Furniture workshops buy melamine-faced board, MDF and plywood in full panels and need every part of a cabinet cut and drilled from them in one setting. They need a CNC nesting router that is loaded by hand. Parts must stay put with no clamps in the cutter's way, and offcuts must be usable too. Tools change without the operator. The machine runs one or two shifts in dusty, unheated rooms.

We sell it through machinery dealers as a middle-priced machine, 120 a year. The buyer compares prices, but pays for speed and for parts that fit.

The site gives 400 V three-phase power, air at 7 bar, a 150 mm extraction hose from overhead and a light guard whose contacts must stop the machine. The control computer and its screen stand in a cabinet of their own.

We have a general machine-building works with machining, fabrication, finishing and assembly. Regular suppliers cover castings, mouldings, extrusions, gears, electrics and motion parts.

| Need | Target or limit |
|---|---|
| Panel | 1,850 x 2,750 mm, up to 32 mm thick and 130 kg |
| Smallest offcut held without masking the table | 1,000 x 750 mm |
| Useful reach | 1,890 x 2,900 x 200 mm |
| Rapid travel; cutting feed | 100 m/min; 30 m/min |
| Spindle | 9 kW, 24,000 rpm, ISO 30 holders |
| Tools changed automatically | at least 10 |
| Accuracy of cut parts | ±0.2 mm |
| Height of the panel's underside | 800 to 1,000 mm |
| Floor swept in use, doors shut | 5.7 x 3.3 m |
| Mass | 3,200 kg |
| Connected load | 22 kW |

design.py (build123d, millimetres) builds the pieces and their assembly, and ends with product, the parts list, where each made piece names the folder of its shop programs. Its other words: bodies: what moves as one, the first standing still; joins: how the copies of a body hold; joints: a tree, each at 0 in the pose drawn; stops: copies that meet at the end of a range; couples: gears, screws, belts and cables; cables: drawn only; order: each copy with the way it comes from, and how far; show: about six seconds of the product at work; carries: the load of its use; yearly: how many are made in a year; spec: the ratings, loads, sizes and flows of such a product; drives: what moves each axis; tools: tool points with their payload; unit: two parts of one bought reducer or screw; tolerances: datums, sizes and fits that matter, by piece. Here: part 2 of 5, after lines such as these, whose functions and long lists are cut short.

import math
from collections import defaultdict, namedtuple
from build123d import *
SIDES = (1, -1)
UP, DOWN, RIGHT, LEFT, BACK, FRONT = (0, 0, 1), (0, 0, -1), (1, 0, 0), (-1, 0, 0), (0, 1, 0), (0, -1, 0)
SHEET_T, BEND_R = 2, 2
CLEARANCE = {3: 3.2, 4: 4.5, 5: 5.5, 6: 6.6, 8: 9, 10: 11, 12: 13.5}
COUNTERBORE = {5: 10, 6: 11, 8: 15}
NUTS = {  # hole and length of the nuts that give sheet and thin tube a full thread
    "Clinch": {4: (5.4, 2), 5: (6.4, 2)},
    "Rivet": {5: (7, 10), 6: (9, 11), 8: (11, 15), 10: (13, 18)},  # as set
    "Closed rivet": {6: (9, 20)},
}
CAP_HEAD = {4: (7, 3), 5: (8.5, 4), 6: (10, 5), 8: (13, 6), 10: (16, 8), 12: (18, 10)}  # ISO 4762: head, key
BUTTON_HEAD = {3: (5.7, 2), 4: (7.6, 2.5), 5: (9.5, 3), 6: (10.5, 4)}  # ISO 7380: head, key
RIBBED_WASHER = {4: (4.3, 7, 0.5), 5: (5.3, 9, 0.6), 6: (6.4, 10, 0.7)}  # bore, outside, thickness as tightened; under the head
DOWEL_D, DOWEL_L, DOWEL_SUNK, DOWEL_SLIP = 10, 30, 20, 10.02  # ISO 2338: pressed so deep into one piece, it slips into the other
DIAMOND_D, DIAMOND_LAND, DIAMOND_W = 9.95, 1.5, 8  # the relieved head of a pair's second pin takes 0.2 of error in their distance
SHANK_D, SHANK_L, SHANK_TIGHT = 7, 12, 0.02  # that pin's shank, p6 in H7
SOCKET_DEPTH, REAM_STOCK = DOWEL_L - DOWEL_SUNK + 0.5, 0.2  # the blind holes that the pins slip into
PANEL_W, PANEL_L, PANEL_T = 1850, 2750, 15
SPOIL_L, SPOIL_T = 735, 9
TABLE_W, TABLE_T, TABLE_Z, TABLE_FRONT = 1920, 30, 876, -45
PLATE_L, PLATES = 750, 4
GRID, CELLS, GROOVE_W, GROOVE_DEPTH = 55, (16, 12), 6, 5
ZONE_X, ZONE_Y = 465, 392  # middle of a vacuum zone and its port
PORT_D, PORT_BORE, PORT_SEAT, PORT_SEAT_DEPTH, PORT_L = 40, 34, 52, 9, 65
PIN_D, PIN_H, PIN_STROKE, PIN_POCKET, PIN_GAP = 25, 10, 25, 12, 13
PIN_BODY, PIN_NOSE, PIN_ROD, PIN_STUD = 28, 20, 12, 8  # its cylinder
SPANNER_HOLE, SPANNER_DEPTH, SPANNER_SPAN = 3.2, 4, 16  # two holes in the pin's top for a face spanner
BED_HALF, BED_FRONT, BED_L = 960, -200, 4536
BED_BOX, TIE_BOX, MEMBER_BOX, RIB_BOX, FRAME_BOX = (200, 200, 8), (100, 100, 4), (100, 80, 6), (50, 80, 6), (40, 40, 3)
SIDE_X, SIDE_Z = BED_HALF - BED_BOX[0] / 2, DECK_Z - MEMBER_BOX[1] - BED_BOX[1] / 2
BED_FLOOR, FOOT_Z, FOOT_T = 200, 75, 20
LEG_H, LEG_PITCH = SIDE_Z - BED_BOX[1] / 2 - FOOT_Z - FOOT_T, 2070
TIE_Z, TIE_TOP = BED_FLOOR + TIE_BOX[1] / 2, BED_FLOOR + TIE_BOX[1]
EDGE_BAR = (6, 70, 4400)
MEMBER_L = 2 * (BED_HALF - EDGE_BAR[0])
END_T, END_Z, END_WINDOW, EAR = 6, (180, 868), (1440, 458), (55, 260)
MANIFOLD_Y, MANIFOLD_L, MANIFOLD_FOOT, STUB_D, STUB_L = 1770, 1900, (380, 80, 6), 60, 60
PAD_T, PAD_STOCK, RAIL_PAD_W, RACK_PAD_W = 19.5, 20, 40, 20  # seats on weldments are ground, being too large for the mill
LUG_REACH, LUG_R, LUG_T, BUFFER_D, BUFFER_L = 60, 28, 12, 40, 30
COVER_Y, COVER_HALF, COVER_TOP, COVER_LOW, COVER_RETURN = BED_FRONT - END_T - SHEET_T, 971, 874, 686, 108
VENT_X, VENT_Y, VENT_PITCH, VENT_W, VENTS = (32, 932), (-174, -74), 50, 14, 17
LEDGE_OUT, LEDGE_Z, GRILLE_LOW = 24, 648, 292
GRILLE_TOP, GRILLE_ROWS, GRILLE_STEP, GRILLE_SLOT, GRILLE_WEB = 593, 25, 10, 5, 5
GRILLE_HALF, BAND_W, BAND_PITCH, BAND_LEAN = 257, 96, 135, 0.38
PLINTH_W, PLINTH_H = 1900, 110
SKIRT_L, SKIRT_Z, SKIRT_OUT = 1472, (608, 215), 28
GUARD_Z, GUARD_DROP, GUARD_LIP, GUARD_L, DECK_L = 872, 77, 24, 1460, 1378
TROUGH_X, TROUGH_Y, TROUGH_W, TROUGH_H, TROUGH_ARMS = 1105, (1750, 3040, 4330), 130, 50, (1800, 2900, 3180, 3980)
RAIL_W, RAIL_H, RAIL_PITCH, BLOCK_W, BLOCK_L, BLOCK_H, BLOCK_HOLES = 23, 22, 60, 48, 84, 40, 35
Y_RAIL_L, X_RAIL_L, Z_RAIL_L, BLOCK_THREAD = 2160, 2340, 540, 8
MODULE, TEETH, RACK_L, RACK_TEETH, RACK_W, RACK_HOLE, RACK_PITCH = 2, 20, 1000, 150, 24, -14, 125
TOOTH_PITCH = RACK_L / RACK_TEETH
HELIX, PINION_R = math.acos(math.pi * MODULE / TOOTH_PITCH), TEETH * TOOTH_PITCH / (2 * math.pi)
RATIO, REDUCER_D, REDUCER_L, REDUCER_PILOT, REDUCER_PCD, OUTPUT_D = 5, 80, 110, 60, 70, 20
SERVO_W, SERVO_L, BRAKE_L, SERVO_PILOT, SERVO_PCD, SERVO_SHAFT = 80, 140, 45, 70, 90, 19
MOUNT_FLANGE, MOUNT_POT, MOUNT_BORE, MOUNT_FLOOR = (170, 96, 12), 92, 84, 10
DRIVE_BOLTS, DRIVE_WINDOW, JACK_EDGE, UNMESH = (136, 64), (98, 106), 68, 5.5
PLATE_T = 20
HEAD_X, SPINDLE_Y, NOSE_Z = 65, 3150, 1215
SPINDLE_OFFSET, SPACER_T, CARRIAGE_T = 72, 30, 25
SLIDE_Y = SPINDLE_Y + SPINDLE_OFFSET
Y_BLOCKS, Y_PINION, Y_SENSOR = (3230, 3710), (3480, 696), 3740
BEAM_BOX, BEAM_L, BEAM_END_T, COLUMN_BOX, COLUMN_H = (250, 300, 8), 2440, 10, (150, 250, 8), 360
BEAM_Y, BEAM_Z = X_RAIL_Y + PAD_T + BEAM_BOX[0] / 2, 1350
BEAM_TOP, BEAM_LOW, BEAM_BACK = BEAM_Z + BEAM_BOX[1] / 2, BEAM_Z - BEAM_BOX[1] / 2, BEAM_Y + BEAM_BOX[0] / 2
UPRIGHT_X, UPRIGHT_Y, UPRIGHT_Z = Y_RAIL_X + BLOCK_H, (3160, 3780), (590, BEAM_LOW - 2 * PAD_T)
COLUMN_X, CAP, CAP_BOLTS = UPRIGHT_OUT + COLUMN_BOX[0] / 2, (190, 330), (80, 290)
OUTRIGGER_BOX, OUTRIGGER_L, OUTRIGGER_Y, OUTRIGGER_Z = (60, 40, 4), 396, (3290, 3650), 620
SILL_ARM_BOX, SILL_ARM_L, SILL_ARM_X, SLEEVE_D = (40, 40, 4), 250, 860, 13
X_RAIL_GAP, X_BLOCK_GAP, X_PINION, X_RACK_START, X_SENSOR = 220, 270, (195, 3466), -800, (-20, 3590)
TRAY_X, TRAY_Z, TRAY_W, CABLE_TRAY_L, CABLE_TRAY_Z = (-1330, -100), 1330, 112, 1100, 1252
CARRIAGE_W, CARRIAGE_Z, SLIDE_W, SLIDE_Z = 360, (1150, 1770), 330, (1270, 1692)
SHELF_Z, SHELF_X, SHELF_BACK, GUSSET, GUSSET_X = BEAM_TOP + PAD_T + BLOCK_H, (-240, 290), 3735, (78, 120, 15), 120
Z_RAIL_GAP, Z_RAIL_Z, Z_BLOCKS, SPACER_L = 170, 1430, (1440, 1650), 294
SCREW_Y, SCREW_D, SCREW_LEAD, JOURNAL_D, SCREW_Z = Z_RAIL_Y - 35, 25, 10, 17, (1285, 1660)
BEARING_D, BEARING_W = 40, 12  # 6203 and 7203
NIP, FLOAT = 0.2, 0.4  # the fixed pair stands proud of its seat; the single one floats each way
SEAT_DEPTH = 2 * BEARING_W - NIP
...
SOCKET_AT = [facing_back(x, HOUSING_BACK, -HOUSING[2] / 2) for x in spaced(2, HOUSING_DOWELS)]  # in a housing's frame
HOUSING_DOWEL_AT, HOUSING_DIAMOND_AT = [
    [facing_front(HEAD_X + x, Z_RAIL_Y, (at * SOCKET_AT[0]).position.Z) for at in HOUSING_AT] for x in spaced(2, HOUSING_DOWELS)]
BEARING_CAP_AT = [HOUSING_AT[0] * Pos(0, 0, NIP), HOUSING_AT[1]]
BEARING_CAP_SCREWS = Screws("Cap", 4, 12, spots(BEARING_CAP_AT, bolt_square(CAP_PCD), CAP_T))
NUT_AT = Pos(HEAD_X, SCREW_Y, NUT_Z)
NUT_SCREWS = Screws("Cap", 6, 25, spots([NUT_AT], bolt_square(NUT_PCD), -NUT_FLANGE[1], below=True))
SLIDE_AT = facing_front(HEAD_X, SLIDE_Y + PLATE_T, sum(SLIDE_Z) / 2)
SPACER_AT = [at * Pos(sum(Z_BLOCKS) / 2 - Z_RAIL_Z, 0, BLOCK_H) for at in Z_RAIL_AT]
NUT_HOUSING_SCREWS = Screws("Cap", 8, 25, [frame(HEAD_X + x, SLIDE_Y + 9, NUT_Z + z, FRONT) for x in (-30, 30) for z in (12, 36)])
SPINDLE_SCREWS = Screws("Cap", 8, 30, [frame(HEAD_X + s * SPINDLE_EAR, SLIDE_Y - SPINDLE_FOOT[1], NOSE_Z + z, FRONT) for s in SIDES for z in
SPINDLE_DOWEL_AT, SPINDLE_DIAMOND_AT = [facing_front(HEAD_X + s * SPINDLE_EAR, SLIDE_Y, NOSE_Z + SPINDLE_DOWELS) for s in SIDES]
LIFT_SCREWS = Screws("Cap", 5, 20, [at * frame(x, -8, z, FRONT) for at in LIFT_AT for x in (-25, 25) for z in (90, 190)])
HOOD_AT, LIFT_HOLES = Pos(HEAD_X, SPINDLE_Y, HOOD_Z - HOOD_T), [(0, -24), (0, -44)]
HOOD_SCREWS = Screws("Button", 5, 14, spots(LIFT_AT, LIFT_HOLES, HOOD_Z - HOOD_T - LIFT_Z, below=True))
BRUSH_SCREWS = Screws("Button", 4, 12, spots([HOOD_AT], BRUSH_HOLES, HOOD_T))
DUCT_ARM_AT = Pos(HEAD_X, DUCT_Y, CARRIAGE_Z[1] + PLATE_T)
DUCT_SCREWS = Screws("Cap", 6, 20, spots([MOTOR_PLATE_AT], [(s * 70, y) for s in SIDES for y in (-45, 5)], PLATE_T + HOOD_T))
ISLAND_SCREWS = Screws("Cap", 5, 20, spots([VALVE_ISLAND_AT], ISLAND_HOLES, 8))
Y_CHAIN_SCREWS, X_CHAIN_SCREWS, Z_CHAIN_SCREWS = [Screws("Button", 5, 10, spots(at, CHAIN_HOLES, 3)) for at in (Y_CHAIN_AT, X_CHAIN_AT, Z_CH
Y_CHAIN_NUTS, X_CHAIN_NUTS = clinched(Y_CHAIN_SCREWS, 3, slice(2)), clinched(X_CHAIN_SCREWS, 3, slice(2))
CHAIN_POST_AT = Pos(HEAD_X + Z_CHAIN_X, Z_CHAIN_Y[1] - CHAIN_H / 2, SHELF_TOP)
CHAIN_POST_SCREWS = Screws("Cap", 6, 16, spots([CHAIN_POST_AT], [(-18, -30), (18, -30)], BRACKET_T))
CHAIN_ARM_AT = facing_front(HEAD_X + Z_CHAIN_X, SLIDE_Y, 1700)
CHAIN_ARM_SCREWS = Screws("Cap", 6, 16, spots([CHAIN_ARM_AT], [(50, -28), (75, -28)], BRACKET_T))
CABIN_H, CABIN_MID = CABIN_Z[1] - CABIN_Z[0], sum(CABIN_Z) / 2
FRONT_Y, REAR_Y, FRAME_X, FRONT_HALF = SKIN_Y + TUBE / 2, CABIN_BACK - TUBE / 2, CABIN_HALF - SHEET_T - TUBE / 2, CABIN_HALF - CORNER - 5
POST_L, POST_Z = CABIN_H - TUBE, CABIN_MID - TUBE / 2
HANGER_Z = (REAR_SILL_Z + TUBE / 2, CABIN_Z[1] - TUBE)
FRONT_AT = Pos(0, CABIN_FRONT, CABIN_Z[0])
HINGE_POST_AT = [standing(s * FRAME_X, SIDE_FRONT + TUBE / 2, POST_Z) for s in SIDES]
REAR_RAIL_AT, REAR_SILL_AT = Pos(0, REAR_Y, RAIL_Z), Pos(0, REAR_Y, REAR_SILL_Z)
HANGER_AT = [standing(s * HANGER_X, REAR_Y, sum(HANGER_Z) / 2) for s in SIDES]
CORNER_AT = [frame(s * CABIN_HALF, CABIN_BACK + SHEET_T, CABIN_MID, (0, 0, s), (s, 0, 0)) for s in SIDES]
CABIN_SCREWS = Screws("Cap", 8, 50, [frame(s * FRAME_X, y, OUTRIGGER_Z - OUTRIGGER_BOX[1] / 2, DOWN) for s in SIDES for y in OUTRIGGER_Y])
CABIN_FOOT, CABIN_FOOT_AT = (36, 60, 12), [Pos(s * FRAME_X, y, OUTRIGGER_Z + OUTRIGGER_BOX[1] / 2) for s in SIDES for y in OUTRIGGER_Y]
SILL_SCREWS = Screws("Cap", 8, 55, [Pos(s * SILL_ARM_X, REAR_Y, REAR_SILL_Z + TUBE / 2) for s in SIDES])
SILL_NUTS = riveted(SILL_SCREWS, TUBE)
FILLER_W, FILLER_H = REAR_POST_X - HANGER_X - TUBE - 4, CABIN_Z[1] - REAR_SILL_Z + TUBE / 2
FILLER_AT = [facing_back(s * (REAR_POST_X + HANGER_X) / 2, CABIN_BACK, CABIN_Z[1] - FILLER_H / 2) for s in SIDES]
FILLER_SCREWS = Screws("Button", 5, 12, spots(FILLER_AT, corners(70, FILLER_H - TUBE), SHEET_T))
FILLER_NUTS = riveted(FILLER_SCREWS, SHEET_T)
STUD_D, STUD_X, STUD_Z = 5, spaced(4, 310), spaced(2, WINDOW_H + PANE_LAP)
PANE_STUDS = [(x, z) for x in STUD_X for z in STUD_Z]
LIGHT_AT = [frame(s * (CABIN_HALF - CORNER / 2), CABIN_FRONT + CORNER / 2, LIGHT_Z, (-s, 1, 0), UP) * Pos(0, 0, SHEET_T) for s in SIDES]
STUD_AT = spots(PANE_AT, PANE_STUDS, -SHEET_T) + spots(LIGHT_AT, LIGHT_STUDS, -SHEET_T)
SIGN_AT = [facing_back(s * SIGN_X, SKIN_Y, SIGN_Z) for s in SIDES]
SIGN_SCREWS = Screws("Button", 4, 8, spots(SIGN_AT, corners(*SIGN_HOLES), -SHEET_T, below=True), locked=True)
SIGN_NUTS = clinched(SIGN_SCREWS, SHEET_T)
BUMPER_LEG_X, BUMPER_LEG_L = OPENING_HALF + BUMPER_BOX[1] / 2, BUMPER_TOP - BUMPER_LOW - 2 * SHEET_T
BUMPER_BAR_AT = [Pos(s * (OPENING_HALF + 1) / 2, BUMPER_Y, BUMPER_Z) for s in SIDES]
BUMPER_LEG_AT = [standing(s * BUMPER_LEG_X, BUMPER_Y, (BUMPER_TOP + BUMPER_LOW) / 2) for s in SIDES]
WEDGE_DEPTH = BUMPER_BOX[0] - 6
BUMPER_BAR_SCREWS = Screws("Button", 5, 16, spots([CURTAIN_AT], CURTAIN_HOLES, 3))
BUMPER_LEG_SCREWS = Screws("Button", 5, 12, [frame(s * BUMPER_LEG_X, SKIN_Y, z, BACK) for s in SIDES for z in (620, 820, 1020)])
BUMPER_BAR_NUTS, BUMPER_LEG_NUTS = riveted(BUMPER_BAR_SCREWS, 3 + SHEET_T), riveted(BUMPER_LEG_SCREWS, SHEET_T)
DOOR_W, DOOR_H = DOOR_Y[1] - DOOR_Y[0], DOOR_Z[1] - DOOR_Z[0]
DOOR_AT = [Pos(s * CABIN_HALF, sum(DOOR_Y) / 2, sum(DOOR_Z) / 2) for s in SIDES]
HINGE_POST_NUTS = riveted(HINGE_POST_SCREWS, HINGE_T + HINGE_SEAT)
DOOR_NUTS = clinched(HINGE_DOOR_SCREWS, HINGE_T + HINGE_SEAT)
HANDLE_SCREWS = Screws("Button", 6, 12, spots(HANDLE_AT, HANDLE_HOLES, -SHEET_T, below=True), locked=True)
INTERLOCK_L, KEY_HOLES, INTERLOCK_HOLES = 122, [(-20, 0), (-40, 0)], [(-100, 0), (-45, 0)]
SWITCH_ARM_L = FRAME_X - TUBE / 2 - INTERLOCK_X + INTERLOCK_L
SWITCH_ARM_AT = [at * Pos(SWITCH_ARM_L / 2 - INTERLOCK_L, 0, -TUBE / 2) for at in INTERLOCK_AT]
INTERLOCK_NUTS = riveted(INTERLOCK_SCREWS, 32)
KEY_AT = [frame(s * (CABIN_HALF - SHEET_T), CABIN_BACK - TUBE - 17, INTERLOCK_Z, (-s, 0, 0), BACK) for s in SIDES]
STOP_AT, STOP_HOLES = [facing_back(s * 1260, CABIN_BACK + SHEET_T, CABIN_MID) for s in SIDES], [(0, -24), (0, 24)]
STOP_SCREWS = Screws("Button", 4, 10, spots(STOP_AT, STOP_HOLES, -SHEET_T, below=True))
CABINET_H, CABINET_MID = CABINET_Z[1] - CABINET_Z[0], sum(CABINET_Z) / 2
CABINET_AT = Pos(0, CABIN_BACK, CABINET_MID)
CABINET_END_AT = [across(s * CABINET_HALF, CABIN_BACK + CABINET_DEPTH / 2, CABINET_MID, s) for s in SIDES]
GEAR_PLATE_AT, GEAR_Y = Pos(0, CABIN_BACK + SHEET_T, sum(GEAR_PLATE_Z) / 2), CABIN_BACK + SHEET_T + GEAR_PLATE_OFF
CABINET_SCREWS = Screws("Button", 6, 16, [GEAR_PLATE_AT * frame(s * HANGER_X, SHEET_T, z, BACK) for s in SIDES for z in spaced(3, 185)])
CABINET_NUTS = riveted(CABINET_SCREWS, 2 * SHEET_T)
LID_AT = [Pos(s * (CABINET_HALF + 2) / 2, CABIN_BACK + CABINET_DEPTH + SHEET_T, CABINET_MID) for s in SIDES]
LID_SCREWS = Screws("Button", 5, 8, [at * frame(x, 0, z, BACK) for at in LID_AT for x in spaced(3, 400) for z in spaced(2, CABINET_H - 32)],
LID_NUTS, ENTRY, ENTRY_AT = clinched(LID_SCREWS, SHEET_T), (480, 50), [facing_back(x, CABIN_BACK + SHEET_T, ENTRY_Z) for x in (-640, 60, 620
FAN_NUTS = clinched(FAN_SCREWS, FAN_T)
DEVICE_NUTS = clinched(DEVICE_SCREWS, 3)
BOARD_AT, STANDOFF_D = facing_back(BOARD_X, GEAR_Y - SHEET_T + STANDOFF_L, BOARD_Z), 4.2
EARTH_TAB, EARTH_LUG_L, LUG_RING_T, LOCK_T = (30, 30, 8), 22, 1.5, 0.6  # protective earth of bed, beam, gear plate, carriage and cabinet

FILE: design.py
EARTH_TAB_AT = [frame(SIDE_X - BED_BOX[0] / 2, 1900, SIDE_Z, LEFT, FRONT), facing_back(560, BEAM_BACK, BEAM_Z + 50)]
EARTH_AT = [
    *[at * Pos(0, 0, EARTH_TAB[2]) for at in EARTH_TAB_AT], facing_back(-110, GEAR_Y, DEVICE_Z - 10),
    frame(HEAD_X - 85, 3640, SHELF_TOP, UP, LEFT), frame(330, CABIN_BACK + 150, CABINET_Z[0] + SHEET_T, UP, FRONT)]
EARTH_SCREWS = Screws("Button", 5, 8, spots(EARTH_AT, [(0, 0)], LUG_RING_T + LOCK_T))
GEAR_EARTH_NUT, SHELL_EARTH_NUT = [clinched(EARTH_SCREWS, LUG_RING_T + LOCK_T, slice(k, k + 1)) for k in (2, 4)]
BOARD_SCREWS = Screws("Button", 3, 6, spots([BOARD_AT], corners(*BOARD_HOLES), BOARD[2]))


# ---------------------------------------------------------------- made pieces: bed weldment
def make_side_beam():
    with BuildPart() as beam:
        hollow(BED_BOX, BED_L)
        tap(SIDE_BEAM_AT[0], SKIRT_SCREWS)
    return beam.part


def make_leg():
    return plain_tube(BED_BOX, LEG_H)


def make_foot_plate():
    with BuildPart() as plate:
        flat(BED_BOX[0], BED_BOX[1], FOOT_T, 2 * BED_BOX[2])
        bore(20, 0, FOOT_T)
    return plate.part


def make_long_tie():
    return plain_tube(TIE_BOX, LEG_PITCH - BED_BOX[0])


def make_cross_tie():
    return plain_tube(TIE_BOX, 2 * SIDE_X - BED_BOX[0])


def make_bearer():
    with BuildPart() as bearer:
        hollow(TIE_BOX, 2 * SIDE_X - TIE_BOX[0])
        nut_holes(BEARER_AT[0], PUMP_NUTS)
    return bearer.part


def make_front_member():
    """The first cross member also lets three pin cylinders and their air lines in."""
    with BuildPart() as member:
        hollow(MEMBER_BOX, MEMBER_L)
        tap(MEMBER_AT[0], TABLE_SCREWS)
        hole(MEMBER_AT[0], PIN_AT[:3], PIN_BODY + 4, TABLE_T + 10)
        hole(MEMBER_AT[0], GROMMET_AT, GROMMET_D, 10)
    return member.part


def make_cross_member():
    with BuildPart() as member:
        hollow(MEMBER_BOX, MEMBER_L)
        tap(MEMBER_AT[1], TABLE_SCREWS)
    return member.part


def make_table_rib():
    with BuildPart() as rib:
        hollow(RIB_BOX, MEMBER_L)
        tap(RIB_AT[0], TABLE_SCREWS)
    return rib.part


def make_edge_bar():
    with BuildPart() as bar:
        Box(EDGE_BAR[2], *EDGE_BAR[:2])
        tap(EDGE_BAR_AT[0], GUARD_SCREWS)
    return bar.part


def pad(length, width, at, screws):
    """A flat bar that is welded on, ground true and tapped."""
    with BuildPart() as bar:
        Box(length, width, PAD_T, align=BELOW)
        tap(at, screws)
    return bar.part


def make_y_rail_pad():
    return pad(2 * Y_RAIL_L, RAIL_PAD_W, Y_RAIL_PAD_AT[0], Y_RAIL_SCREWS)


def make_y_rack_pad():
    return pad(4 * RACK_L, RACK_PAD_W, Y_RACK_PAD_AT[0], Y_RACK_SCREWS)


def make_end_plate():
    with BuildPart() as plate:
        with BuildSketch():
            RectangleRounded(2 * BED_HALF, END_H, 4, align=(Align.CENTER, Align.MIN))
            with Locations((0, TIE_TOP - END_Z[0] - 2)):
                RectangleRounded(*END_WINDOW, 20, align=(Align.CENTER, Align.MIN), mode=CUT)
        extrude(amount=END_T)
        tap(END_AT[0], END_SCREWS)
    return plate.part


def make_cover_ear():
    with BuildPart() as ear:
        flat(*EAR, END_T)
        tap(EAR_AT[0], GRILLE_SCREWS)
    return ear.part


def make_stop_lug():
    with BuildPart() as lug:
        with BuildSketch():
            Rectangle(LUG_REACH, 2 * LUG_R, align=(Align.MIN, Align.CENTER))
            with Locations((LUG_REACH, 0)):
                Circle(LUG_R)
        extrude(amount=LUG_T)
        bore(CLEARANCE[8], 0, LUG_T, [(LUG_REACH, 0)])
    return lug.part


def make_earth_tab():
    with BuildPart() as tab:
        flat(*EARTH_TAB, 4)
        tap(EARTH_TAB_AT[0], EARTH_SCREWS)
    return tab.part


def make_home_dog():
    with BuildPart() as dog:
        Box(*DOG, PAD_STOCK, align=ABOVE)
    return dog.part


def make_trough_arm():
    with BuildPart() as arm:
        hollow(FRAME_BOX, TROUGH_ARM_L)
        nut_holes(TROUGH_ARM_AT[1], TROUGH_NUTS)
    return arm.part


# ---------------------------------------------------------------- vacuum table
def table_plate(at):
    """Two vacuum zones: a grid of grooves round a plenum and its port, with the gasket in the outermost groove."""
    ports = [(s * ZONE_X, ZONE_Y) for s in SIDES]
    with BuildPart() as plate:
        slab((-TABLE_W / 2, TABLE_W / 2), (0, PLATE_L), (-TABLE_T, 0))
        sink(at, TABLE_SCREWS)
        hole(at, PIN_AT, PIN_D + 1, PIN_POCKET)
        hole(at, PIN_AT, PIN_NOSE, TABLE_T)  # M20 x 1.5, for the cylinder's nose
        bore(PORT_D, -TABLE_T, 0, ports)
        with BuildSketch():
            with Locations(*ports):
                RectangleRounded(CELLS[0] * GRID + GROOVE_W, CELLS[1] * GRID + GROOVE_W, GROOVE_W / 2)
        extrude(amount=-GROOVE_DEPTH, mode=CUT)
        with Locations(*[(x, y, -GROOVE_DEPTH) for x, y in ports]):
            with GridLocations(GRID, GRID, *CELLS):
                Box(GRID - GROOVE_W, GRID - GROOVE_W, GROOVE_DEPTH, align=ABOVE)
        with Locations(*ports):
            Box(2 * GRID, 2 * GRID, GROOVE_DEPTH, align=BELOW, mode=CUT)
        bore(PORT_SEAT, -PORT_SEAT_DEPTH, 0, ports)
    return plate.part


def make_front_table_plate():
    return table_plate(TABLE_AT[0])


def make_table_plate():
    return table_plate(TABLE_AT[1])


def make_spoilboard():
    with BuildPart() as board:
        Box(PANEL_W, SPOIL_L, SPOIL_T, align=ABOVE)
    return board.part


def make_port_sleeve():
    """Glued into the table plate from above; a 40 mm hose goes on its lower end."""
    body, flange, rim = PORT_D - 0.1, PORT_SEAT - 1, PORT_SEAT_DEPTH - GROOVE_DEPTH
    with BuildPart() as sleeve:
        turned([(PORT_BORE, rim), (flange, rim), (flange, 0), (body, 0), (body, rim - PORT_L + 1), (body - 2, rim - PORT_L), (PORT_BORE, rim - PORT_L)])
    return sleeve.part


def make_stop_pin():
    with BuildPart() as pin:
        Cylinder(PIN_D / 2, PIN_H, align=ABOVE)
        chamfer(pin.edges().group_by(Axis.Z)[-1], 1)
        bore(PIN_STUD, 0, PIN_H)
        bore(SPANNER_HOLE, PIN_H - SPANNER_DEPTH, PIN_H, [(x, 0) for x in spaced(2, SPANNER_SPAN)])
    return pin.part


def make_manifold():
    with BuildPart() as tube:
        hollow(TIE_BOX, MANIFOLD_L)
        nut_holes(MANIFOLD_AT, VALVE_NUTS, JUNCTION_NUTS)
        hole(MANIFOLD_AT, VALVE_AT, 32, 10)
    return tube.part


def make_manifold_cap():
    return plain_plate(*TIE_BOX[:2], TIE_BOX[2], 2 * TIE_BOX[2])


def make_manifold_inlet():
    with BuildPart() as cap:
        flat(*TIE_BOX[:2], TIE_BOX[2], 2 * TIE_BOX[2])
        bore(STUB_D - 6, 0, TIE_BOX[2])
    return cap.part


def round_tube(d, wall, length):
    with BuildPart() as tube:
        rod(d, 0, length)
        bore(d - 2 * wall, 0, length)
    return tube.part


def make_hose_stub():
    return round_tube(STUB_D, 3, STUB_L)


def make_manifold_foot():
    with BuildPart() as foot:
        flat(*MANIFOLD_FOOT, 6)
        clear(MANIFOLD_FOOT_AT[0], MANIFOLD_SCREWS)
    return foot.part


# ---------------------------------------------------------------- bed covers
BEND = SHEET_T + BEND_R


def make_end_cover():
    """Chips that are swept off the table fall through two mirrored rows of slanted slots."""
    near, far = (y - COVER_Y for y in VENT_Y)
    run, drop = far - near, COVER_LOW - COVER_TOP
    row = [((VENT_X[0] + k * VENT_PITCH, near), (VENT_X[0] + k * VENT_PITCH + run, far)) for k in range(VENTS)]
    row += [((VENT_X[0], far - run / 2), (VENT_X[0] + run / 2, far)), ((VENT_X[1] - run / 2, near), (VENT_X[1], near + run / 2))]
    with BuildPart() as cover:
        folded(Plane.YZ, [(TABLE_FRONT - 1 - COVER_Y, 0), (0, 0), (0, drop)], -COVER_HALF + BEND, COVER_HALF - BEND)
        folded(Plane.XY, [(-COVER_HALF, COVER_RETURN), (-COVER_HALF, 0), (COVER_HALF, 0), (COVER_HALF, COVER_RETURN)], drop, -BEND - 2)
        slots([((s * a[0], a[1]), (s * b[0], b[1])) for s in SIDES for a, b in row], VENT_W, -SHEET_T, 0)
        clear(COVER_AT, END_SCREWS)
    return cover.part


def grille_slots():
    """Short slots in brick bond: one triangular band and three that lean."""
    lines = []
    for row in range(GRILLE_ROWS):
        z, lean = GRILLE_TOP - GRILLE_LOW - row * GRILLE_STEP, round(row * GRILLE_STEP * BAND_LEAN)
        for band in range(4):
            right = GRILLE_HALF - band * BAND_PITCH - lean
            left = max(right - BAND_W, -GRILLE_HALF) if band < 3 else -GRILLE_HALF
            webs = [right - BAND_W * share for share in ((0.75, 0.25) if row % 2 else (0.5,))]
            ends = [left - GRILLE_WEB / 2, *[x for x in webs if x > left + 3 * GRILLE_SLOT], right + GRILLE_WEB / 2]
            inset = (GRILLE_WEB + GRILLE_SLOT) / 2
            lines += [((a + inset, z), (b - inset, z)) for a, b in zip(ends, ends[1:]) if b - a > 2 * inset]
    return lines


def make_grille_panel():
    """The vacuum pump breathes through it."""
    half, ledge, back = BED_HALF + SHEET_T, LEDGE_Z - GRILLE_LOW, 82
    with BuildPart() as panel:
        folded(Plane.YZ, [(LEDGE_OUT, COVER_LOW - GRILLE_LOW - 0.5), (0, ledge), (0, 0), (LEDGE_OUT - 1, 0)], -half + BEND, half - BEND)
        folded(Plane.XY, [(-half, back), (-half, 0), (half, 0), (half, back)], BEND + 2, ledge - BEND)
        clear(GRILLE_AT, GRILLE_SCREWS)
        slots(grille_slots(), GRILLE_SLOT, -SHEET_T, 0, Plane.XZ)
    return panel.part


def make_plinth():
    with BuildPart() as strip:
        with BuildSketch():
            RectangleRounded(PLINTH_W, PLINTH_H, 2, align=(Align.CENTER, Align.MIN))
        extrude(amount=SHEET_T)
        clear(PLINTH_AT, END_SCREWS)
    return strip.part


def make_rear_cover():
    """With slots for the pump's exhaust"""
    with BuildPart() as cover:
        with BuildSketch():
            RectangleRounded(2 * BED_HALF, END_H, 4, align=(Align.CENTER, Align.MIN))
        extrude(amount=SHEET_T)
        slots([((x - 50, 300), (x + 50, 400)) for x in spaced(VENTS, VENT_PITCH)], VENT_W, 0, SHEET_T)
        clear(REAR_COVER_AT, END_SCREWS)
    return cover.part


def make_skirt():
    lip, low = 24, SKIRT_Z[1] - SKIRT_Z[0]
    line = [(-SHEET_T, 0), (-SHEET_T, -lip), (-SKIRT_OUT, SHEET_T - lip - SKIRT_OUT), (-SKIRT_OUT, low), (-4, low)]
    with BuildPart() as skirt:
        folded(Plane.YZ, line, -SKIRT_L / 2, SKIRT_L / 2)
        clear(SKIRT_AT[0], SKIRT_SCREWS)
    return skirt.part


def make_side_guard():
    """Sheds chips past the rack and the rail."""
    with BuildPart() as strip:
        folded(Plane.YZ, [(0, -GUARD_DROP), (0, 0), (-GUARD_LIP, 0), (-2 * GUARD_LIP, -GUARD_LIP)], -GUARD_L / 2, GUARD_L / 2)
        clear(GUARD_AT[0], GUARD_SCREWS)
    return strip.part


def make_deck():
    with BuildPart() as deck:
        flat(2 * BED_HALF - 4, DECK_L, SHEET_T)
        clear(DECK_AT, DECK_SCREWS, TOOL_FOOT_SCREWS)
        nut_holes(DECK_AT, SETTER_NUTS)
        hole(DECK_AT, [SETTER_AT], 14, SHEET_T)
    return deck.part


def trough(at):
    half = TROUGH_W / 2
    folded(Plane.YZ, [(-half, TROUGH_H), (-half, 0), (half, 0), (half, TROUGH_H)], 0, TROUGH_Y[1] - TROUGH_Y[0] - 1)
    clear(at, TROUGH_SCREWS)


def make_front_trough():
    with BuildPart() as channel:
        trough(TROUGH_AT[0])
        profile([(100, -48), (260, -48), (260, 48), (100, 48)], 0, SHEET_T, 10, CUT)  # cables drop through it to the bed
        nut_holes(TROUGH_AT[0], Y_CHAIN_NUTS)
    return channel.part


def make_rear_trough():
    with BuildPart() as channel:
        trough(TROUGH_AT[1])
    return channel.part


def make_bulkhead():
    """Power, control and air arrive here from the site and from the controller's cabinet."""
    with BuildPart() as bracket:
        folded(Plane.YZ, [(0, 250), (0, 0), (60, 0)], -60, 60)
        clear(BULKHEAD_AT, TROUGH_SCREWS)
        nut_holes(BULKHEAD_AT, INLET_NUTS)
        for at, d in zip(INLET_AT, INLET_D):
            hole(BULKHEAD_AT, [at], d + 1, SHEET_T)
    return bracket.part


# ---------------------------------------------------------------- tool rack
def make_tool_bar():
    with BuildPart() as bar:
        Box(TOOL_BAR[2], *TOOL_BAR[:2], align=BELOW)
        tap(TOOL_BAR_AT, FORK_SCREWS)
    return bar.part


def make_tool_post():
    return plain_tube(TOOL_POST_BOX, TOOL_POST_Z[1] - TOOL_POST_Z[0])


def make_tool_post_foot():
    with BuildPart() as foot:
        flat(*TOOL_FOOT, 8)
        clear(TOOL_FOOT_AT[0], TOOL_FOOT_SCREWS)
    return foot.part


# ---------------------------------------------------------------- gantry
def drive_seat(at, drive):
    """A window for the drive's mount, threads for its flange, and the thread of the jack screw that sets the mesh."""
    with BuildSketch(Plane(at.inverse() * drive)) as window:
        RectangleRounded(*DRIVE_WINDOW, 8)
    extrude(window.sketch, PLATE_T, mode=CUT)
    tap(at, drive_screws(drive))
    hole(at, [jack_spot(drive, JACK_EDGE)], 8, JACK_EDGE - MOUNT_POT / 2)


def upright_plate(index):
    """About the pinion's axis; x runs along the bed, y up. The face toward the guide blocks is ground."""
    front, back = (y - Y_PINION[0] for y in UPRIGHT_Y)
    low, top = (z - Y_PINION[1] for z in UPRIGHT_Z)
    neck = [BEAM_Y - Y_PINION[0] + s * (COLUMN_BOX[1] / 2 + 17) for s in (-1, 1)]
    shoulder, waist, notch = 74, 204, 30
    outline = [
        (front, low), (-notch, low), (-notch, -JACK_EDGE), (notch, -JACK_EDGE), (notch, low), (back, low), (back, shoulder),
        (neck[1], waist), (neck[1], top), (neck[0], top), (neck[0], waist), (neck[0] - waist + shoulder, shoulder), (front, shoulder)]
    at = UPRIGHT_AT[index]
    with BuildPart() as plate:
        profile(outline, 0, PAD_T, 10)
        drive_seat(at, DRIVE_AT[index])
        clear(at, Y_BLOCK_SCREWS)
        tap(at, DRAG_SCREWS)
        hole(at, [Y_SENSOR_AT[index] * Rot(180, 0, 0)], SENSOR_D, 80)
    return plate.part


def make_right_upright_plate():
    return upright_plate(0)


def make_left_upright_plate():
    return upright_plate(1)


def make_column():
    with BuildPart() as column:
        hollow(COLUMN_BOX, COLUMN_H)
        tap(COLUMN_AT[0], OIL_SCREWS)
    return column.part


def make_column_cap():
    with BuildPart() as cap:
        flat(*CAP, PAD_T, 10)
        clear(CAP_AT[0], BEAM_SCREWS)
        bore(DOWEL_D, 0, PAD_T, CAP_DOWELS)
    return cap.part


def make_outrigger():
    with BuildPart() as arm:
        hollow(OUTRIGGER_BOX, OUTRIGGER_L)
        hole(OUTRIGGER_AT[0], CABIN_SCREWS.spots, SLEEVE_D, TUBE)
    return arm.part


def make_crush_sleeve():
    """Welded into a hollow section, so that a screw through it clamps solid steel."""
    return round_tube(SLEEVE_D, 2, TUBE)


def make_beam():
    with BuildPart() as beam:
        hollow(BEAM_BOX, BEAM_L)
        tap(BEAM_AT, TRAY_SCREWS, CABLE_TRAY_SCREWS)
    return beam.part


def make_beam_foot():
    with BuildPart() as foot:
        flat(*CAP, PAD_T, 10)
        tap(CAP_AT[0] * Pos(0, 0, PAD_T), BEAM_SCREWS)
        bore(DOWEL_D, 0, PAD_T, CAP_DOWELS)
    return foot.part


def make_beam_end():
    with BuildPart() as end:
        flat(*BEAM_BOX[:2], BEAM_END_T, 2 * BEAM_BOX[2])
        bore(14, 0, BEAM_END_T)  # vents the weldment
    return end.part


def make_x_rail_pad():
    return pad(X_RAIL_L, RAIL_PAD_W, X_RAIL_AT[0], X_RAIL_SCREWS)


def make_x_rack_pad():
    return pad(2 * RACK_L, RACK_PAD_W, X_RACK_PAD_AT, X_RACK_SCREWS)


def make_sill_arm():
    with BuildPart() as arm:
        hollow(SILL_ARM_BOX, SILL_ARM_L)
        nut_holes(SILL_ARM_AT[0], SILL_NUTS)
    return arm.part


def make_drive_mount():
    """A flanged pot that carries the reducer by its pilot, and lifts out of its window with motor and pinion; the same on all three rack drives."""
    w, h, t = MOUNT_FLANGE
    with BuildPart() as mount:
        with BuildSketch(Plane.XY.offset(PLATE_T)):
            RectangleRounded(w, h, 6)
        extrude(amount=t)
        rod(MOUNT_POT, -MOUNT_FLOOR, PLATE_T)
        bore(MOUNT_BORE, 0, PLATE_T + t)
        bore(50, -MOUNT_FLOOR, 0)
        seat(REDUCER_PILOT, 0, 4)
        bore(CLEARANCE[6], -MOUNT_FLOOR, 0, bolt_square(REDUCER_PCD))
        bore(CLEARANCE[10], PLATE_T, PLATE_T + t, corners(*DRIVE_BOLTS))  # wide, to set the mesh
    return mount.part


def make_pinion_washer():
    with BuildPart() as washer:
        rod(28, 0, END_WASHER_T)
        chamfer(washer.edges().group_by(Axis.Z)[-1], 0.5)
        bore(CLEARANCE[6], 0, END_WASHER_T)
    return washer.part


def make_chain_tray():
    length = TRAY_X[1] - TRAY_X[0]
    with BuildPart() as tray:
        folded(Plane.YZ, [(0, 90), (0, 0), (TRAY_W, 0), (TRAY_W, 45)], -length / 2, length / 2)
        clear(TRAY_AT, TRAY_SCREWS)
        nut_holes(TRAY_AT, X_CHAIN_NUTS)
    return tray.part


def make_cable_tray():
    """Carries the cables that run behind the beam."""
    line = [(SHEET_T, -32), (SHEET_T, 0), (TRAY_W, 0), (TRAY_W, 16)]
    with BuildPart() as tray:
        folded(Plane.YZ, line, -CABLE_TRAY_L / 2, CABLE_TRAY_L / 2)
        clear(CABLE_TRAY_AT[0], CABLE_TRAY_SCREWS)
    return tray.part


def make_chain_drag():
    """Takes the bed's energy chain along with the right upright."""
    with BuildPart() as bracket:
        folded(Plane.XZ, [(0, 125), (0, 0), (125, 0)], -30, 30, BRACKET_T, BRACKET_T)
        clear(DRAG_AT, DRAG_SCREWS)
        tap(DRAG_AT, Y_CHAIN_SCREWS)
    return bracket.part

# ---------------------------------------------------------------- carriage, slide and hood
def make_carriage_plate():
    at = CARRIAGE_AT
    with BuildPart() as plate:
        flat(CARRIAGE_W, CARRIAGE_Z[1] - CARRIAGE_Z[0], CARRIAGE_T, 8)
        sink(at, X_BLOCK_SCREWS, SHELF_SCREWS, GUSSET_SCREWS)
        tap(at, Z_RAIL_SCREWS, HOUSING_SCREWS)
        tap_blind(at, MOTOR_PLATE_SCREWS)
        for pins, d, sunk in ((HOUSING_DOWEL_AT, DOWEL_D, DOWEL_SUNK), (HOUSING_DIAMOND_AT, SHANK_D, SHANK_L)):
            hole(at, pins, d - REAM_STOCK, CARRIAGE_T)  # open behind, to drive a pin out
            hole(at, pins, d, sunk + 1)
    return plate.part


def make_shelf():
    """Reaches over the beam: it carries the X drive, the valves and the ends of two energy chains."""
    at, (left, right) = SHELF_AT, SHELF_X
    jack, back = X_PINION[1] + JACK_EDGE - CARRIAGE_BACK, SHELF_BACK - CARRIAGE_BACK
    with BuildPart() as shelf:
        profile([(left, 0), (right, 0), (right, jack), (100, jack), (-120, back), (left, back)], 0, PLATE_T, 10)
        drive_seat(at, DRIVE_AT[2])
        clear(at, GUSSET_FOOT_SCREWS)
        tap(at, ISLAND_SCREWS, CHAIN_POST_SCREWS, X_CHAIN_SCREWS, EARTH_SCREWS)
        tap_blind(at, SHELF_SCREWS)
        hole(at, [X_SENSOR_AT * Rot(180, 0, 0)], SENSOR_D, 80)
    return shelf.part


def make_gusset():
    w, h, t = GUSSET
    with BuildPart() as gusset:
        profile([(0, 0), (w, 0), (w, 30), (28, h), (0, h)], 0, t, 2)
        tap_blind(GUSSET_AT[0], GUSSET_SCREWS, GUSSET_FOOT_SCREWS)
    return gusset.part


def make_motor_plate():
    at, (w, h) = MOTOR_PLATE_AT, MOTOR_PLATE
    with BuildPart() as plate:
        with BuildSketch():
            with Locations((0, CARRIAGE_BACK - SCREW_Y - h / 2)):
                RectangleRounded(w, h, 6)
        extrude(amount=PLATE_T)
        seat(SERVO_PILOT, PLATE_T, PLATE_T)
        sink(at, MOTOR_PLATE_SCREWS)
        tap(at, servo_screws(Z_SERVO_AT), DUCT_SCREWS)
        bore(SENSOR_D, 0, PLATE_T, [Z_SENSOR])
    return plate.part


def make_bearing_housing():
    """Two bearings deep: its cap clamps the pair above, and it lets the single one below float. A dowel and a diamond pin in its back set it in line with the other."""
    w, h, t = HOUSING
    with BuildPart() as housing:
        with BuildSketch():
            with Locations((0, HOUSING_BACK - h / 2)):
                RectangleRounded(w, h, 2)
        extrude(amount=-t)
        bore(HOUSING_BORE, -t, 0)
        seat(BEARING_D, 0, SEAT_DEPTH)
        sink(HOUSING_AT[1], HOUSING_SCREWS)
        tap_blind(HOUSING_AT[1], BEARING_CAP_SCREWS)
        hole(Location(), SOCKET_AT, DOWEL_D - REAM_STOCK, SOCKET_DEPTH + 1)
        hole(Location(), SOCKET_AT, DOWEL_SLIP, SOCKET_DEPTH)
    return housing.part


def make_bearing_cap():
    with BuildPart() as cap:
        rod(CAP_D, 0, CAP_T)
        chamfer(cap.edges().group_by(Axis.Z)[-1], 0.5)
        bore(HOUSING_BORE, 0, CAP_T)
        clear(BEARING_CAP_AT[0], BEARING_CAP_SCREWS)
    return cap.part


def make_bearing_spacer():
    """Leaves the lower bearing room to float, as the screw warms."""
    return round_tube(BEARING_D - 0.2, (BEARING_D - 0.2 - HOUSING_BORE) / 2, SEAT_DEPTH - BEARING_W - 2 * FLOAT)


def make_nut_housing():
    w, h, t = NUT_HOUSING
    with BuildPart() as housing:
        with BuildSketch():
            with Locations((0, SLIDE_Y + PLATE_T - SCREW_Y + h / 2)):
                RectangleRounded(w, h, 2)
        extrude(amount=t)
        seat(NUT_D, 0, t, 1)
        tap_blind(NUT_AT, NUT_SCREWS, NUT_HOUSING_SCREWS)
    return housing.part


def make_slide_plate():
    at = SLIDE_AT
    with BuildPart() as plate:
        flat(SLIDE_W, SLIDE_Z[1] - SLIDE_Z[0], PLATE_T, 8)
        sink(at, Z_BLOCK_SCREWS, NUT_HOUSING_SCREWS)
        tap(at, SPINDLE_SCREWS, LIFT_SCREWS, CHAIN_ARM_SCREWS)
        hole(at, [SPINDLE_DOWEL_AT], DOWEL_D, PLATE_T)
        hole(at, [SPINDLE_DIAMOND_AT], SHANK_D, PLATE_T)
    return plate.part


def make_slide_spacer():
    with BuildPart() as spacer:
        flat(SPACER_L, BLOCK_W, SPACER_T, 3)
        clear(SPACER_AT[0], Z_BLOCK_SCREWS)
    return spacer.part


def make_hood_plate():
    """Open at the back, so that it rises round the spindle for a tool change."""
    body, foot, back = SPINDLE_W / 2 + 5, SPINDLE_FOOT[0] / 2 + 4, HOOD_EDGE[0][1]
    notch = [(foot, back), (foot, 44), (body, 44), (body, -body)]
    with BuildPart() as plate:
        profile([*HOOD_EDGE, *notch, *[(-x, y) for x, y in notch[::-1]]], 0, HOOD_T, 4)
        bore(HOOD_TUBE_D - 4, 0, HOOD_T, [(0, DUCT_Y - SPINDLE_Y)])
        clear(HOOD_AT, HOOD_SCREWS, BRUSH_SCREWS)
    return plate.part


def make_hood_tube():
    return round_tube(HOOD_TUBE_D, 2, HOOD_TUBE_L)


def make_duct():
    """Takes a 150 mm extraction hose from overhead; the hood's tube slides in it."""
    return round_tube(DUCT_D, 2, DUCT_Z[1] - DUCT_Z[0])


def make_duct_arm():
    half, fork, motor = 90, SCREW_Y + 23 - DUCT_Y, SERVO_W / 2 + 4
    root = SCREW_Y - motor - DUCT_Y
    with BuildPart() as arm:
        with BuildSketch() as outline:
            Polygon((-half, 0), (half, 0), (half, fork), (motor, fork), (motor, root), (-motor, root), (-motor, fork), (-half, fork), align=None)
            fillet(outline.vertices().filter_by_position(Axis.Y, 1, fork + 1), 6)
            Circle(half)
            Circle(DUCT_D / 2 + 0.2, mode=CUT)
        extrude(amount=HOOD_T)
        clear(DUCT_ARM_AT, DUCT_SCREWS)
    return arm.part


def make_chain_post():
    with BuildPart() as post:
        folded(Plane.YZ, [(-44, 0), (0, 0), (0, 155)], -Z_CHAIN_W / 2, Z_CHAIN_W / 2, BRACKET_T, BRACKET_T)
        clear(CHAIN_POST_AT, CHAIN_POST_SCREWS)
        tap(CHAIN_POST_AT, Z_CHAIN_SCREWS)
    return post.part


def make_chain_arm():
    half = Z_CHAIN_W / 2
    with BuildPart() as arm:
        profile([(-half, -10), (half, -45), (88, -45), (88, -10), (half, LINK), (-half, LINK)], 0, BRACKET_T, 4)
        clear(CHAIN_ARM_AT, CHAIN_ARM_SCREWS)
        tap(CHAIN_ARM_AT, Z_CHAIN_SCREWS)
    return arm.part


# ---------------------------------------------------------------- cabin
def frame_tube(length, at=None, *nuts):
    with BuildPart() as tube:
        hollow(FRAME_BOX, length)
        nut_holes(at, *nuts)
    return tube.part


def make_front_rail():
    return frame_tube(2 * FRONT_HALF)


def make_front_sill():
    return frame_tube(2 * (FRONT_HALF - TUBE))


def make_cabin_post():
    return frame_tube(POST_L)


def make_hinge_post():
    with BuildPart() as post:
        hollow(FRAME_BOX, POST_L)
        for at in HINGE_POST_AT:
            nut_holes(at, HINGE_POST_NUTS)
    return post.part


def make_top_side_rail():
    return frame_tube(CABIN_BACK - SIDE_FRONT - 2 * BEND_R)


def make_low_side_rail():
    return frame_tube(CABIN_BACK - SIDE_FRONT - 2 * TUBE)


def make_cabin_foot():
    with BuildPart() as foot:
        flat(*CABIN_FOOT, 6)
        tap(CABIN_FOOT_AT[0], CABIN_SCREWS)
    return foot.part


def make_rear_rail():
    return frame_tube(2 * FRAME_X - TUBE, REAR_RAIL_AT, FILLER_NUTS)


def make_rear_sill():
    with BuildPart() as sill:
        hollow(FRAME_BOX, 2 * REAR_POST_X - TUBE)
        nut_holes(REAR_SILL_AT, FILLER_NUTS)
        hole(REAR_SILL_AT, SILL_SCREWS.spots, SLEEVE_D, TUBE)
    return sill.part


def make_cabinet_hanger():
    return frame_tube(HANGER_Z[1] - HANGER_Z[0], HANGER_AT[0], CABINET_NUTS)


def make_switch_arm():
    return frame_tube(SWITCH_ARM_L, SWITCH_ARM_AT[0], INTERLOCK_NUTS)


def make_corner_brace():
    """Mitred 45 degrees at both ends."""
    half = BRACE / math.sqrt(2)
    with BuildPart() as brace:
        hollow(FRAME_BOX, 2 * half + 2 * TUBE)
        for s in SIDES:
            split(bisect_by=Plane((s * half, 0, 0), z_dir=(-s, 1, 0)))
    return brace.part


def make_cabin_front():
    half, low, side = CABIN_HALF, CABIN_Z[0], SIDE_FRONT + TUBE - CABIN_FRONT
    line = [(-half, side), (-half, CORNER), (CORNER - half, 0), (half - CORNER, 0), (half, CORNER), (half, side)]
    reach = (LIGHT_L - LIGHT_W - 1) / 2 + LIGHT_FLOAT
    with BuildPart() as front:
        folded(Plane.XY, line, 0, CABIN_H)
        with BuildSketch(Plane.XZ):
            RectangleRounded(2 * OPENING_HALF, 2 * (OPENING_Z - low), 4)
            with Locations(*[(s * WINDOW_X, WINDOW_Z - low) for s in SIDES]):
                RectangleRounded(WINDOW_W, WINDOW_H, WINDOW_R)
        extrude(amount=-SHEET_T, mode=CUT)
        for at in within(FRONT_AT, LIGHT_AT):
            slots([((-reach, 0), (reach, 0))], LIGHT_W + 1, -SHEET_T - 1, 1, Plane(at))
        hole(FRONT_AT, [spot * Rot(180, 0, 0) for spot in STUD_AT], STUD_D, 2 * SHEET_T)
        clear(FRONT_AT, SIGN_SCREWS, BUMPER_BAR_SCREWS, BUMPER_LEG_SCREWS)
        hole(FRONT_AT, HINGE_POST_NUTS.spots, NUTS["Rivet"][5][0] + 0.5, SHEET_T)
    return front.part


def make_rear_corner():
    with BuildPart() as panel:
        folded(Plane.XY, [(0, -TUBE - SHEET_T), (0, 0), (REAR_POST_X - TUBE / 2 - CABIN_HALF, 0)], -CABIN_H / 2, CABIN_H / 2)
        clear(CORNER_AT[0], STOP_SCREWS)
        hole(CORNER_AT[0], STOP_AT[:1], 14, SHEET_T)
    return panel.part


APRON_H = SIDE_RAIL_Z + TUBE / 2 - CABIN_Z[0]


def make_apron():
    return plain_plate(CABIN_BACK - SIDE_FRONT - 2 * TUBE - 2, APRON_H, SHEET_T)


def make_rear_filler():
    with BuildPart() as filler:
        flat(FILLER_W, FILLER_H, SHEET_T)
        clear(FILLER_AT[0], FILLER_SCREWS)
    return filler.part


def make_pane():
    with BuildPart() as pane:
        flat(WINDOW_W + 2 * PANE_LAP, WINDOW_H + 2 * PANE_LAP, PANE_T, 10)
        bore(8.5, 0, PANE_T, PANE_STUDS)  # room for the pane to grow with heat
    return pane.part


def make_pane_strip():
    with BuildPart() as strip:
        flat(WINDOW_W + PANE_LAP, 24, SHEET_T)
        bore(CLEARANCE[STUD_D], 0, SHEET_T, [(x, 0) for x in STUD_X])
    return strip.part


def make_sign_plate():
    with BuildPart() as plate:
        flat(SIGN_HOLES[0] + 40, SIGN_HOLES[1] + 40, SHEET_T)
        nut_holes(SIGN_AT[0], SIGN_NUTS)
    return plate.part


def make_bumper_bar():
    with BuildPart() as bar:
        hollow(BUMPER_BOX, OPENING_HALF - 1)
        nut_holes(BUMPER_BAR_AT[0], BUMPER_BAR_NUTS)
    return bar.part


def make_bumper_leg():
    with BuildPart() as leg:
        hollow(BUMPER_BOX, BUMPER_LEG_L)
        nut_holes(BUMPER_LEG_AT[0], BUMPER_LEG_NUTS)
    return leg.part


def make_bumper_cap():
    return plain_plate(BUMPER_BOX[1], BUMPER_BOX[0], SHEET_T, 2 * BUMPER_BOX[2])


def make_bumper_foot():
    """A folded wedge from the leg's nose back to the cabin; x runs along its slanted face."""
    length, slope, half = math.hypot(WEDGE_W, WEDGE_DEPTH), WEDGE_DEPTH / WEDGE_W, WEDGE_H / 2
    apex = (WEDGE_DEPTH ** 2 / length, WEDGE_W * WEDGE_DEPTH / length)
    start, end, deep = BEND * slope, length - BEND / slope, apex[1] + 1
    with BuildPart() as foot:
        folded(Plane.YZ, [(deep, half), (0, half), (0, -half), (deep, -half)], start, end)
        profile([(start, BEND), apex, (end, BEND), (end, deep), (start, deep)], -half, half, mode=CUT)
    return foot.part


def door(index):
    """A folded pan; x points out of the right door."""
    s, w, h, at = SIDES[index], DOOR_W / 2, DOOR_H / 2, DOOR_AT[index]
    back = -s * DOOR_DEPTH
    with BuildPart() as pan:
        folded(Plane.XY, [(back, -s * w), (0, -s * w), (0, s * w), (back, s * w)], -h + BEND + 1, h - BEND - 1)
        folded(Plane.XZ, [(back, -s * h), (0, -s * h), (0, s * h), (back, s * h)], -w + BEND + 1, w - BEND - 1)
        nut_holes(at, DOOR_NUTS)
        clear(at, HANDLE_SCREWS)
        slots([((x, -2), (x, 2)) for x, _ in KEY_HOLES], CLEARANCE[4], -SHEET_T, 0, Plane(at.inverse() * KEY_AT[index]))  # the key is set to its switch
    return pan.part


def make_right_door():
    return door(0)


def make_left_door():
    return door(1)


# ---------------------------------------------------------------- electrical cabinet
def make_cabinet_shell():
    half, depth = CABINET_H / 2, CABINET_DEPTH
    line = [(depth, half - CABINET_LIP), (depth, half), (0, half), (0, -half), (depth, -half), (depth, CABINET_LIP - half)]
    with BuildPart() as shell:
        folded(Plane.YZ, line, -CABINET_HALF, CABINET_HALF)
        for at in within(CABINET_AT, ENTRY_AT):
            slots([((-ENTRY[0] / 2, 0), (ENTRY[0] / 2, 0))], ENTRY[1], -SHEET_T, 0, Plane(at))
        clear(CABINET_AT, CABINET_SCREWS)
        nut_holes(CABINET_AT, LID_NUTS, SHELL_EARTH_NUT)
    return shell.part


def make_cabinet_end():
    with BuildPart() as end:
        flat(CABINET_DEPTH, CABINET_H, SHEET_T, BEND)
        bore(FAN_D, 0, SHEET_T, [(0, FAN_OFF)])
        nut_holes(CABINET_END_AT[0], FAN_NUTS)
    return end.part


def make_cabinet_lid():
    half, lip = CABINET_H / 2 + SHEET_T + 0.5, -18
    with BuildPart() as lid:
        folded(Plane.YZ, [(lip, -half), (0, -half), (0, half), (lip, half)], -CABINET_HALF / 2, CABINET_HALF / 2)
        clear(LID_AT[0], LID_SCREWS)
    return lid.part


def make_gear_plate():
    """Stands off the cabinet's wall and carries all the switchgear."""
    edge, step, half = HANGER_X + 14, HANGER_X - 18, (GEAR_PLATE_Z[1] - GEAR_PLATE_Z[0]) / 2
    line = [(edge, SHEET_T), (step, SHEET_T), (step, GEAR_PLATE_OFF), (-step, GEAR_PLATE_OFF), (-step, SHEET_T), (-edge, SHEET_T)]
    with BuildPart() as plate:
        folded(Plane.XY, line, -half, half)
        clear(GEAR_PLATE_AT, CABINET_SCREWS)
        nut_holes(GEAR_PLATE_AT, DEVICE_NUTS, GEAR_EARTH_NUT)
        hole(GEAR_PLATE_AT, BOARD_SCREWS.spots, STANDOFF_D, STANDOFF_L + 2)
    return plate.part


def make_interface_board():
    with BuildPart() as board:
        flat(*BOARD)
        clear(BOARD_AT, BOARD_SCREWS)
    return board.part


# ---------------------------------------------------------------- bought parts: fasteners
def make_screw(head, d, length):
    tip = min(0.6, 0.12 * d)
    with BuildPart() as screw:
        shank = [(0, -length), (d - 2 * tip, -length), (d, tip - length), (d, 0)]
        if head == "Cap":
            (wide, key), high = CAP_HEAD[d], d
            turned([*shank, (wide, 0), (wide, 0.9 * high), (wide - 0.18 * d, high), (0, high)])
        else:
            (wide, key), high = BUTTON_HEAD[d], 0.55 * d
            turned([*shank, (wide, 0), (wide, 0.15 * high), (0.9 * wide, 0.4 * high), (0.68 * wide, 0.76 * high), (0.45 * wide, high), (0, high)])
        hexagon(key, 0.45 * high, high, CUT)
    return screw.part


def nut(d, across_flats, high):
    with BuildPart() as body:
        hexagon(across_flats, 0, high)
        bore(d, 0, high)
    return body.part


def make_nut_m5():
    return nut(5, 8, 4.7)


def make_nut_m8():
    return nut(8, 13, 6.8)


def make_nut_m20():
    return nut(20, 30, 18)


def make_switch_nut():
    return nut(SENSOR_D, 18, 6)


def make_thick_washer():
    return round_tube(17, 5.3, THICK_WASHER_T)


def make_washer_m8():
    return round_tube(16, 3.8, 1.6)


def make_lock_washer():
    return round_tube(10, 2.35, LOCK_T)


def make_ribbed_lock_washer(d):
    """A ribbed spring cone that the screw presses flat; its ribs are left off"""
    inside, outside, t = RIBBED_WASHER[d]
    return round_tube(outside, (outside - inside) / 2, t)


def make_jack_screw():
    with BuildPart() as screw:
        turned([(0, -40), (6.8, -40), (8, -39.4), (8, 0), (0, 0)])
        hexagon(4, -5, 0, CUT)
    return screw.part


def make_dowel():
    with BuildPart() as pin:
        rod(DOWEL_D, 0, DOWEL_L)
        chamfer(pin.edges().filter_by(GeomType.CIRCLE), 1)
    return pin.part


def make_diamond_pin():
    """Its shoulder seats on z = 0. The head bears on two lands, toward +y and -y, and is relieved along x."""
    shank, head, y = SHANK_D + SHANK_TIGHT, DOWEL_L - DOWEL_SUNK, math.sqrt(DIAMOND_D ** 2 - DIAMOND_LAND ** 2) / 2
    with BuildPart() as pin:
        turned([(0, -SHANK_L), (shank - 1, -SHANK_L), (shank, 1 - SHANK_L), (shank, 0), (DIAMOND_D, 0), (DIAMOND_D, head - 1), (DIAMOND_D - 2, head), (0, head)])
        for s in SIDES:
            x = s * DIAMOND_LAND / 2
            profile([(s * DIAMOND_W / 2, 0), (x, y), (s * DOWEL_D, y), (s * DOWEL_D, -y), (x, -y)], 0, head, mode=CUT)
    return pin.part


def make_stud():
    with BuildPart() as stud:
        turned([(0, 0), (STUD_D, 0), (STUD_D, 15.4), (3.8, 16), (0, 16)])
    return stud.part


def make_clinch_nut(d):
    (shank, high), wide = NUTS["Clinch"][d], {4: 7.9, 5: 8.7}[d]
    with BuildPart() as body:
        turned([(d, -0.9), (shank, -0.9), (shank, 0), (wide, 0), (wide, high), (d, high)])
    return body.part


def rivet_thread(d):
    """Where a rivet nut's thread begins and ends."""
    length = NUTS["Rivet"][d][1]
    return round(1.4 * d) - length, -length


def make_rivet_nut(d):
    """Flush with the face at z = 0; its sunk rim and the bulge behind the wall are left off"""
    (wide, _), (start, end) = NUTS["Rivet"][d], rivet_thread(d)
    with BuildPart() as body:
        turned([(d + 0.6, 0), (wide, 0), (wide, end), (d, end), (d, start), (d + 0.6, start)])
    return body.part


def make_closed_rivet_nut(d):
    (wide, length), (start, _) = NUTS["Closed rivet"][d], rivet_thread(d)
    with BuildPart() as body:
        turned([(d + 0.6, 0), (wide, 0), (wide, -length), (0, -length), (0, 2 - length), (d, 2 - length), (d, start), (d + 0.6, start)])
    return body.part


def make_standoff():
    return round_tube(STANDOFF_D, 0.6, STANDOFF_L)


def make_levelling_foot():
    with BuildPart() as foot:
        turned([(0, 0), (90, 0), (90, 12), (50, 28), (20, 28), (20, 130), (0, 130)])
        hexagon(30, 28, 46)
    return foot.part


def make_buffer():
    """On the lug's face at z = 0, with an M8 stud through it. Rubber bonded to a steel plate, drawn as one solid"""
    with BuildPart() as buffer:
        rod(BUFFER_D, -BUFFER_L, 0)
        fillet(buffer.edges().group_by(Axis.Z)[0], 3)
        rod(8, 0, 23)
    return buffer.part


# ---------------------------------------------------------------- guides and drives
def rail_section(play):
    """The rail with its waist; with play, the channel in a block."""
    half, waist = RAIL_W / 2 + play, RAIL_W / 2 - 3 + play
    right = [(half, 0), (half, 7), (waist, 10), (waist, 13), (half, 16), (half, RAIL_H - 2 + play), (half - 2, RAIL_H + play)]
    with BuildSketch(Plane.YZ) as section:
        Polygon(*right, *[(-y, z) for y, z in right[::-1]], align=None)
    return section.sketch


def rail(length):
    with BuildPart() as bar:
        extrude(rail_section(0), length / 2, both=True)
        bore(7, 0, RAIL_H, rail_holes(length))
        bore(COUNTERBORE[6], RAIL_SEAT, RAIL_H, rail_holes(length))
    return bar.part


def make_y_rail():
    return rail(Y_RAIL_L)


def make_x_rail():
    return rail(X_RAIL_L)


def make_z_rail():
    return rail(Z_RAIL_L)


def make_guide_block():
    with BuildPart() as block:
        slab((-29, 29), (-BLOCK_W / 2, BLOCK_W / 2), (5.5, BLOCK_H))
        slab((-BLOCK_L / 2, BLOCK_L / 2), (1 - BLOCK_W / 2, BLOCK_W / 2 - 1), (5.5, BLOCK_H - 3))  # ball returns and wipers
        extrude(rail_section(0.05), BLOCK_L, both=True, mode=CUT)
        bore(6, BLOCK_H - BLOCK_THREAD, BLOCK_H, BLOCK_PATTERN)
    return block.part


FLANK = math.tan(math.radians(20)) / math.cos(HELIX)  # slope of a tooth's flank, seen from the side


def make_rack():
    """Pitch line on y = 0, teeth toward +y, a gap at x = 0 half way up."""
    slant, tip, root = RACK_W * math.tan(HELIX), MODULE, -1.25 * MODULE
    line = [
        (k * TOOTH_PITCH + slant / 2 + side * (TOOTH_PITCH / 4 + y * FLANK), y)
        for k in range(-RACK_TEETH // 2 - 2, RACK_TEETH // 2 + 3) for side, y in ((-1, tip), (-1, root), (1, root), (1, tip))]
    with BuildPart() as rack:
        with BuildSketch():
            Polygon((line[0][0], tip - RACK_W), (line[-1][0], tip - RACK_W), *line[::-1], align=None)
        extrude(amount=RACK_W / math.cos(HELIX), dir=(-slant, 0, RACK_W))
        Box(RACK_L, 4 * RACK_W, 4 * RACK_W, mode=Mode.INTERSECT)
        bore(7, 0, RACK_W, RACK_HOLES)
        bore(COUNTERBORE[6], RACK_SEAT, RACK_W, RACK_HOLES)
    return rack.part
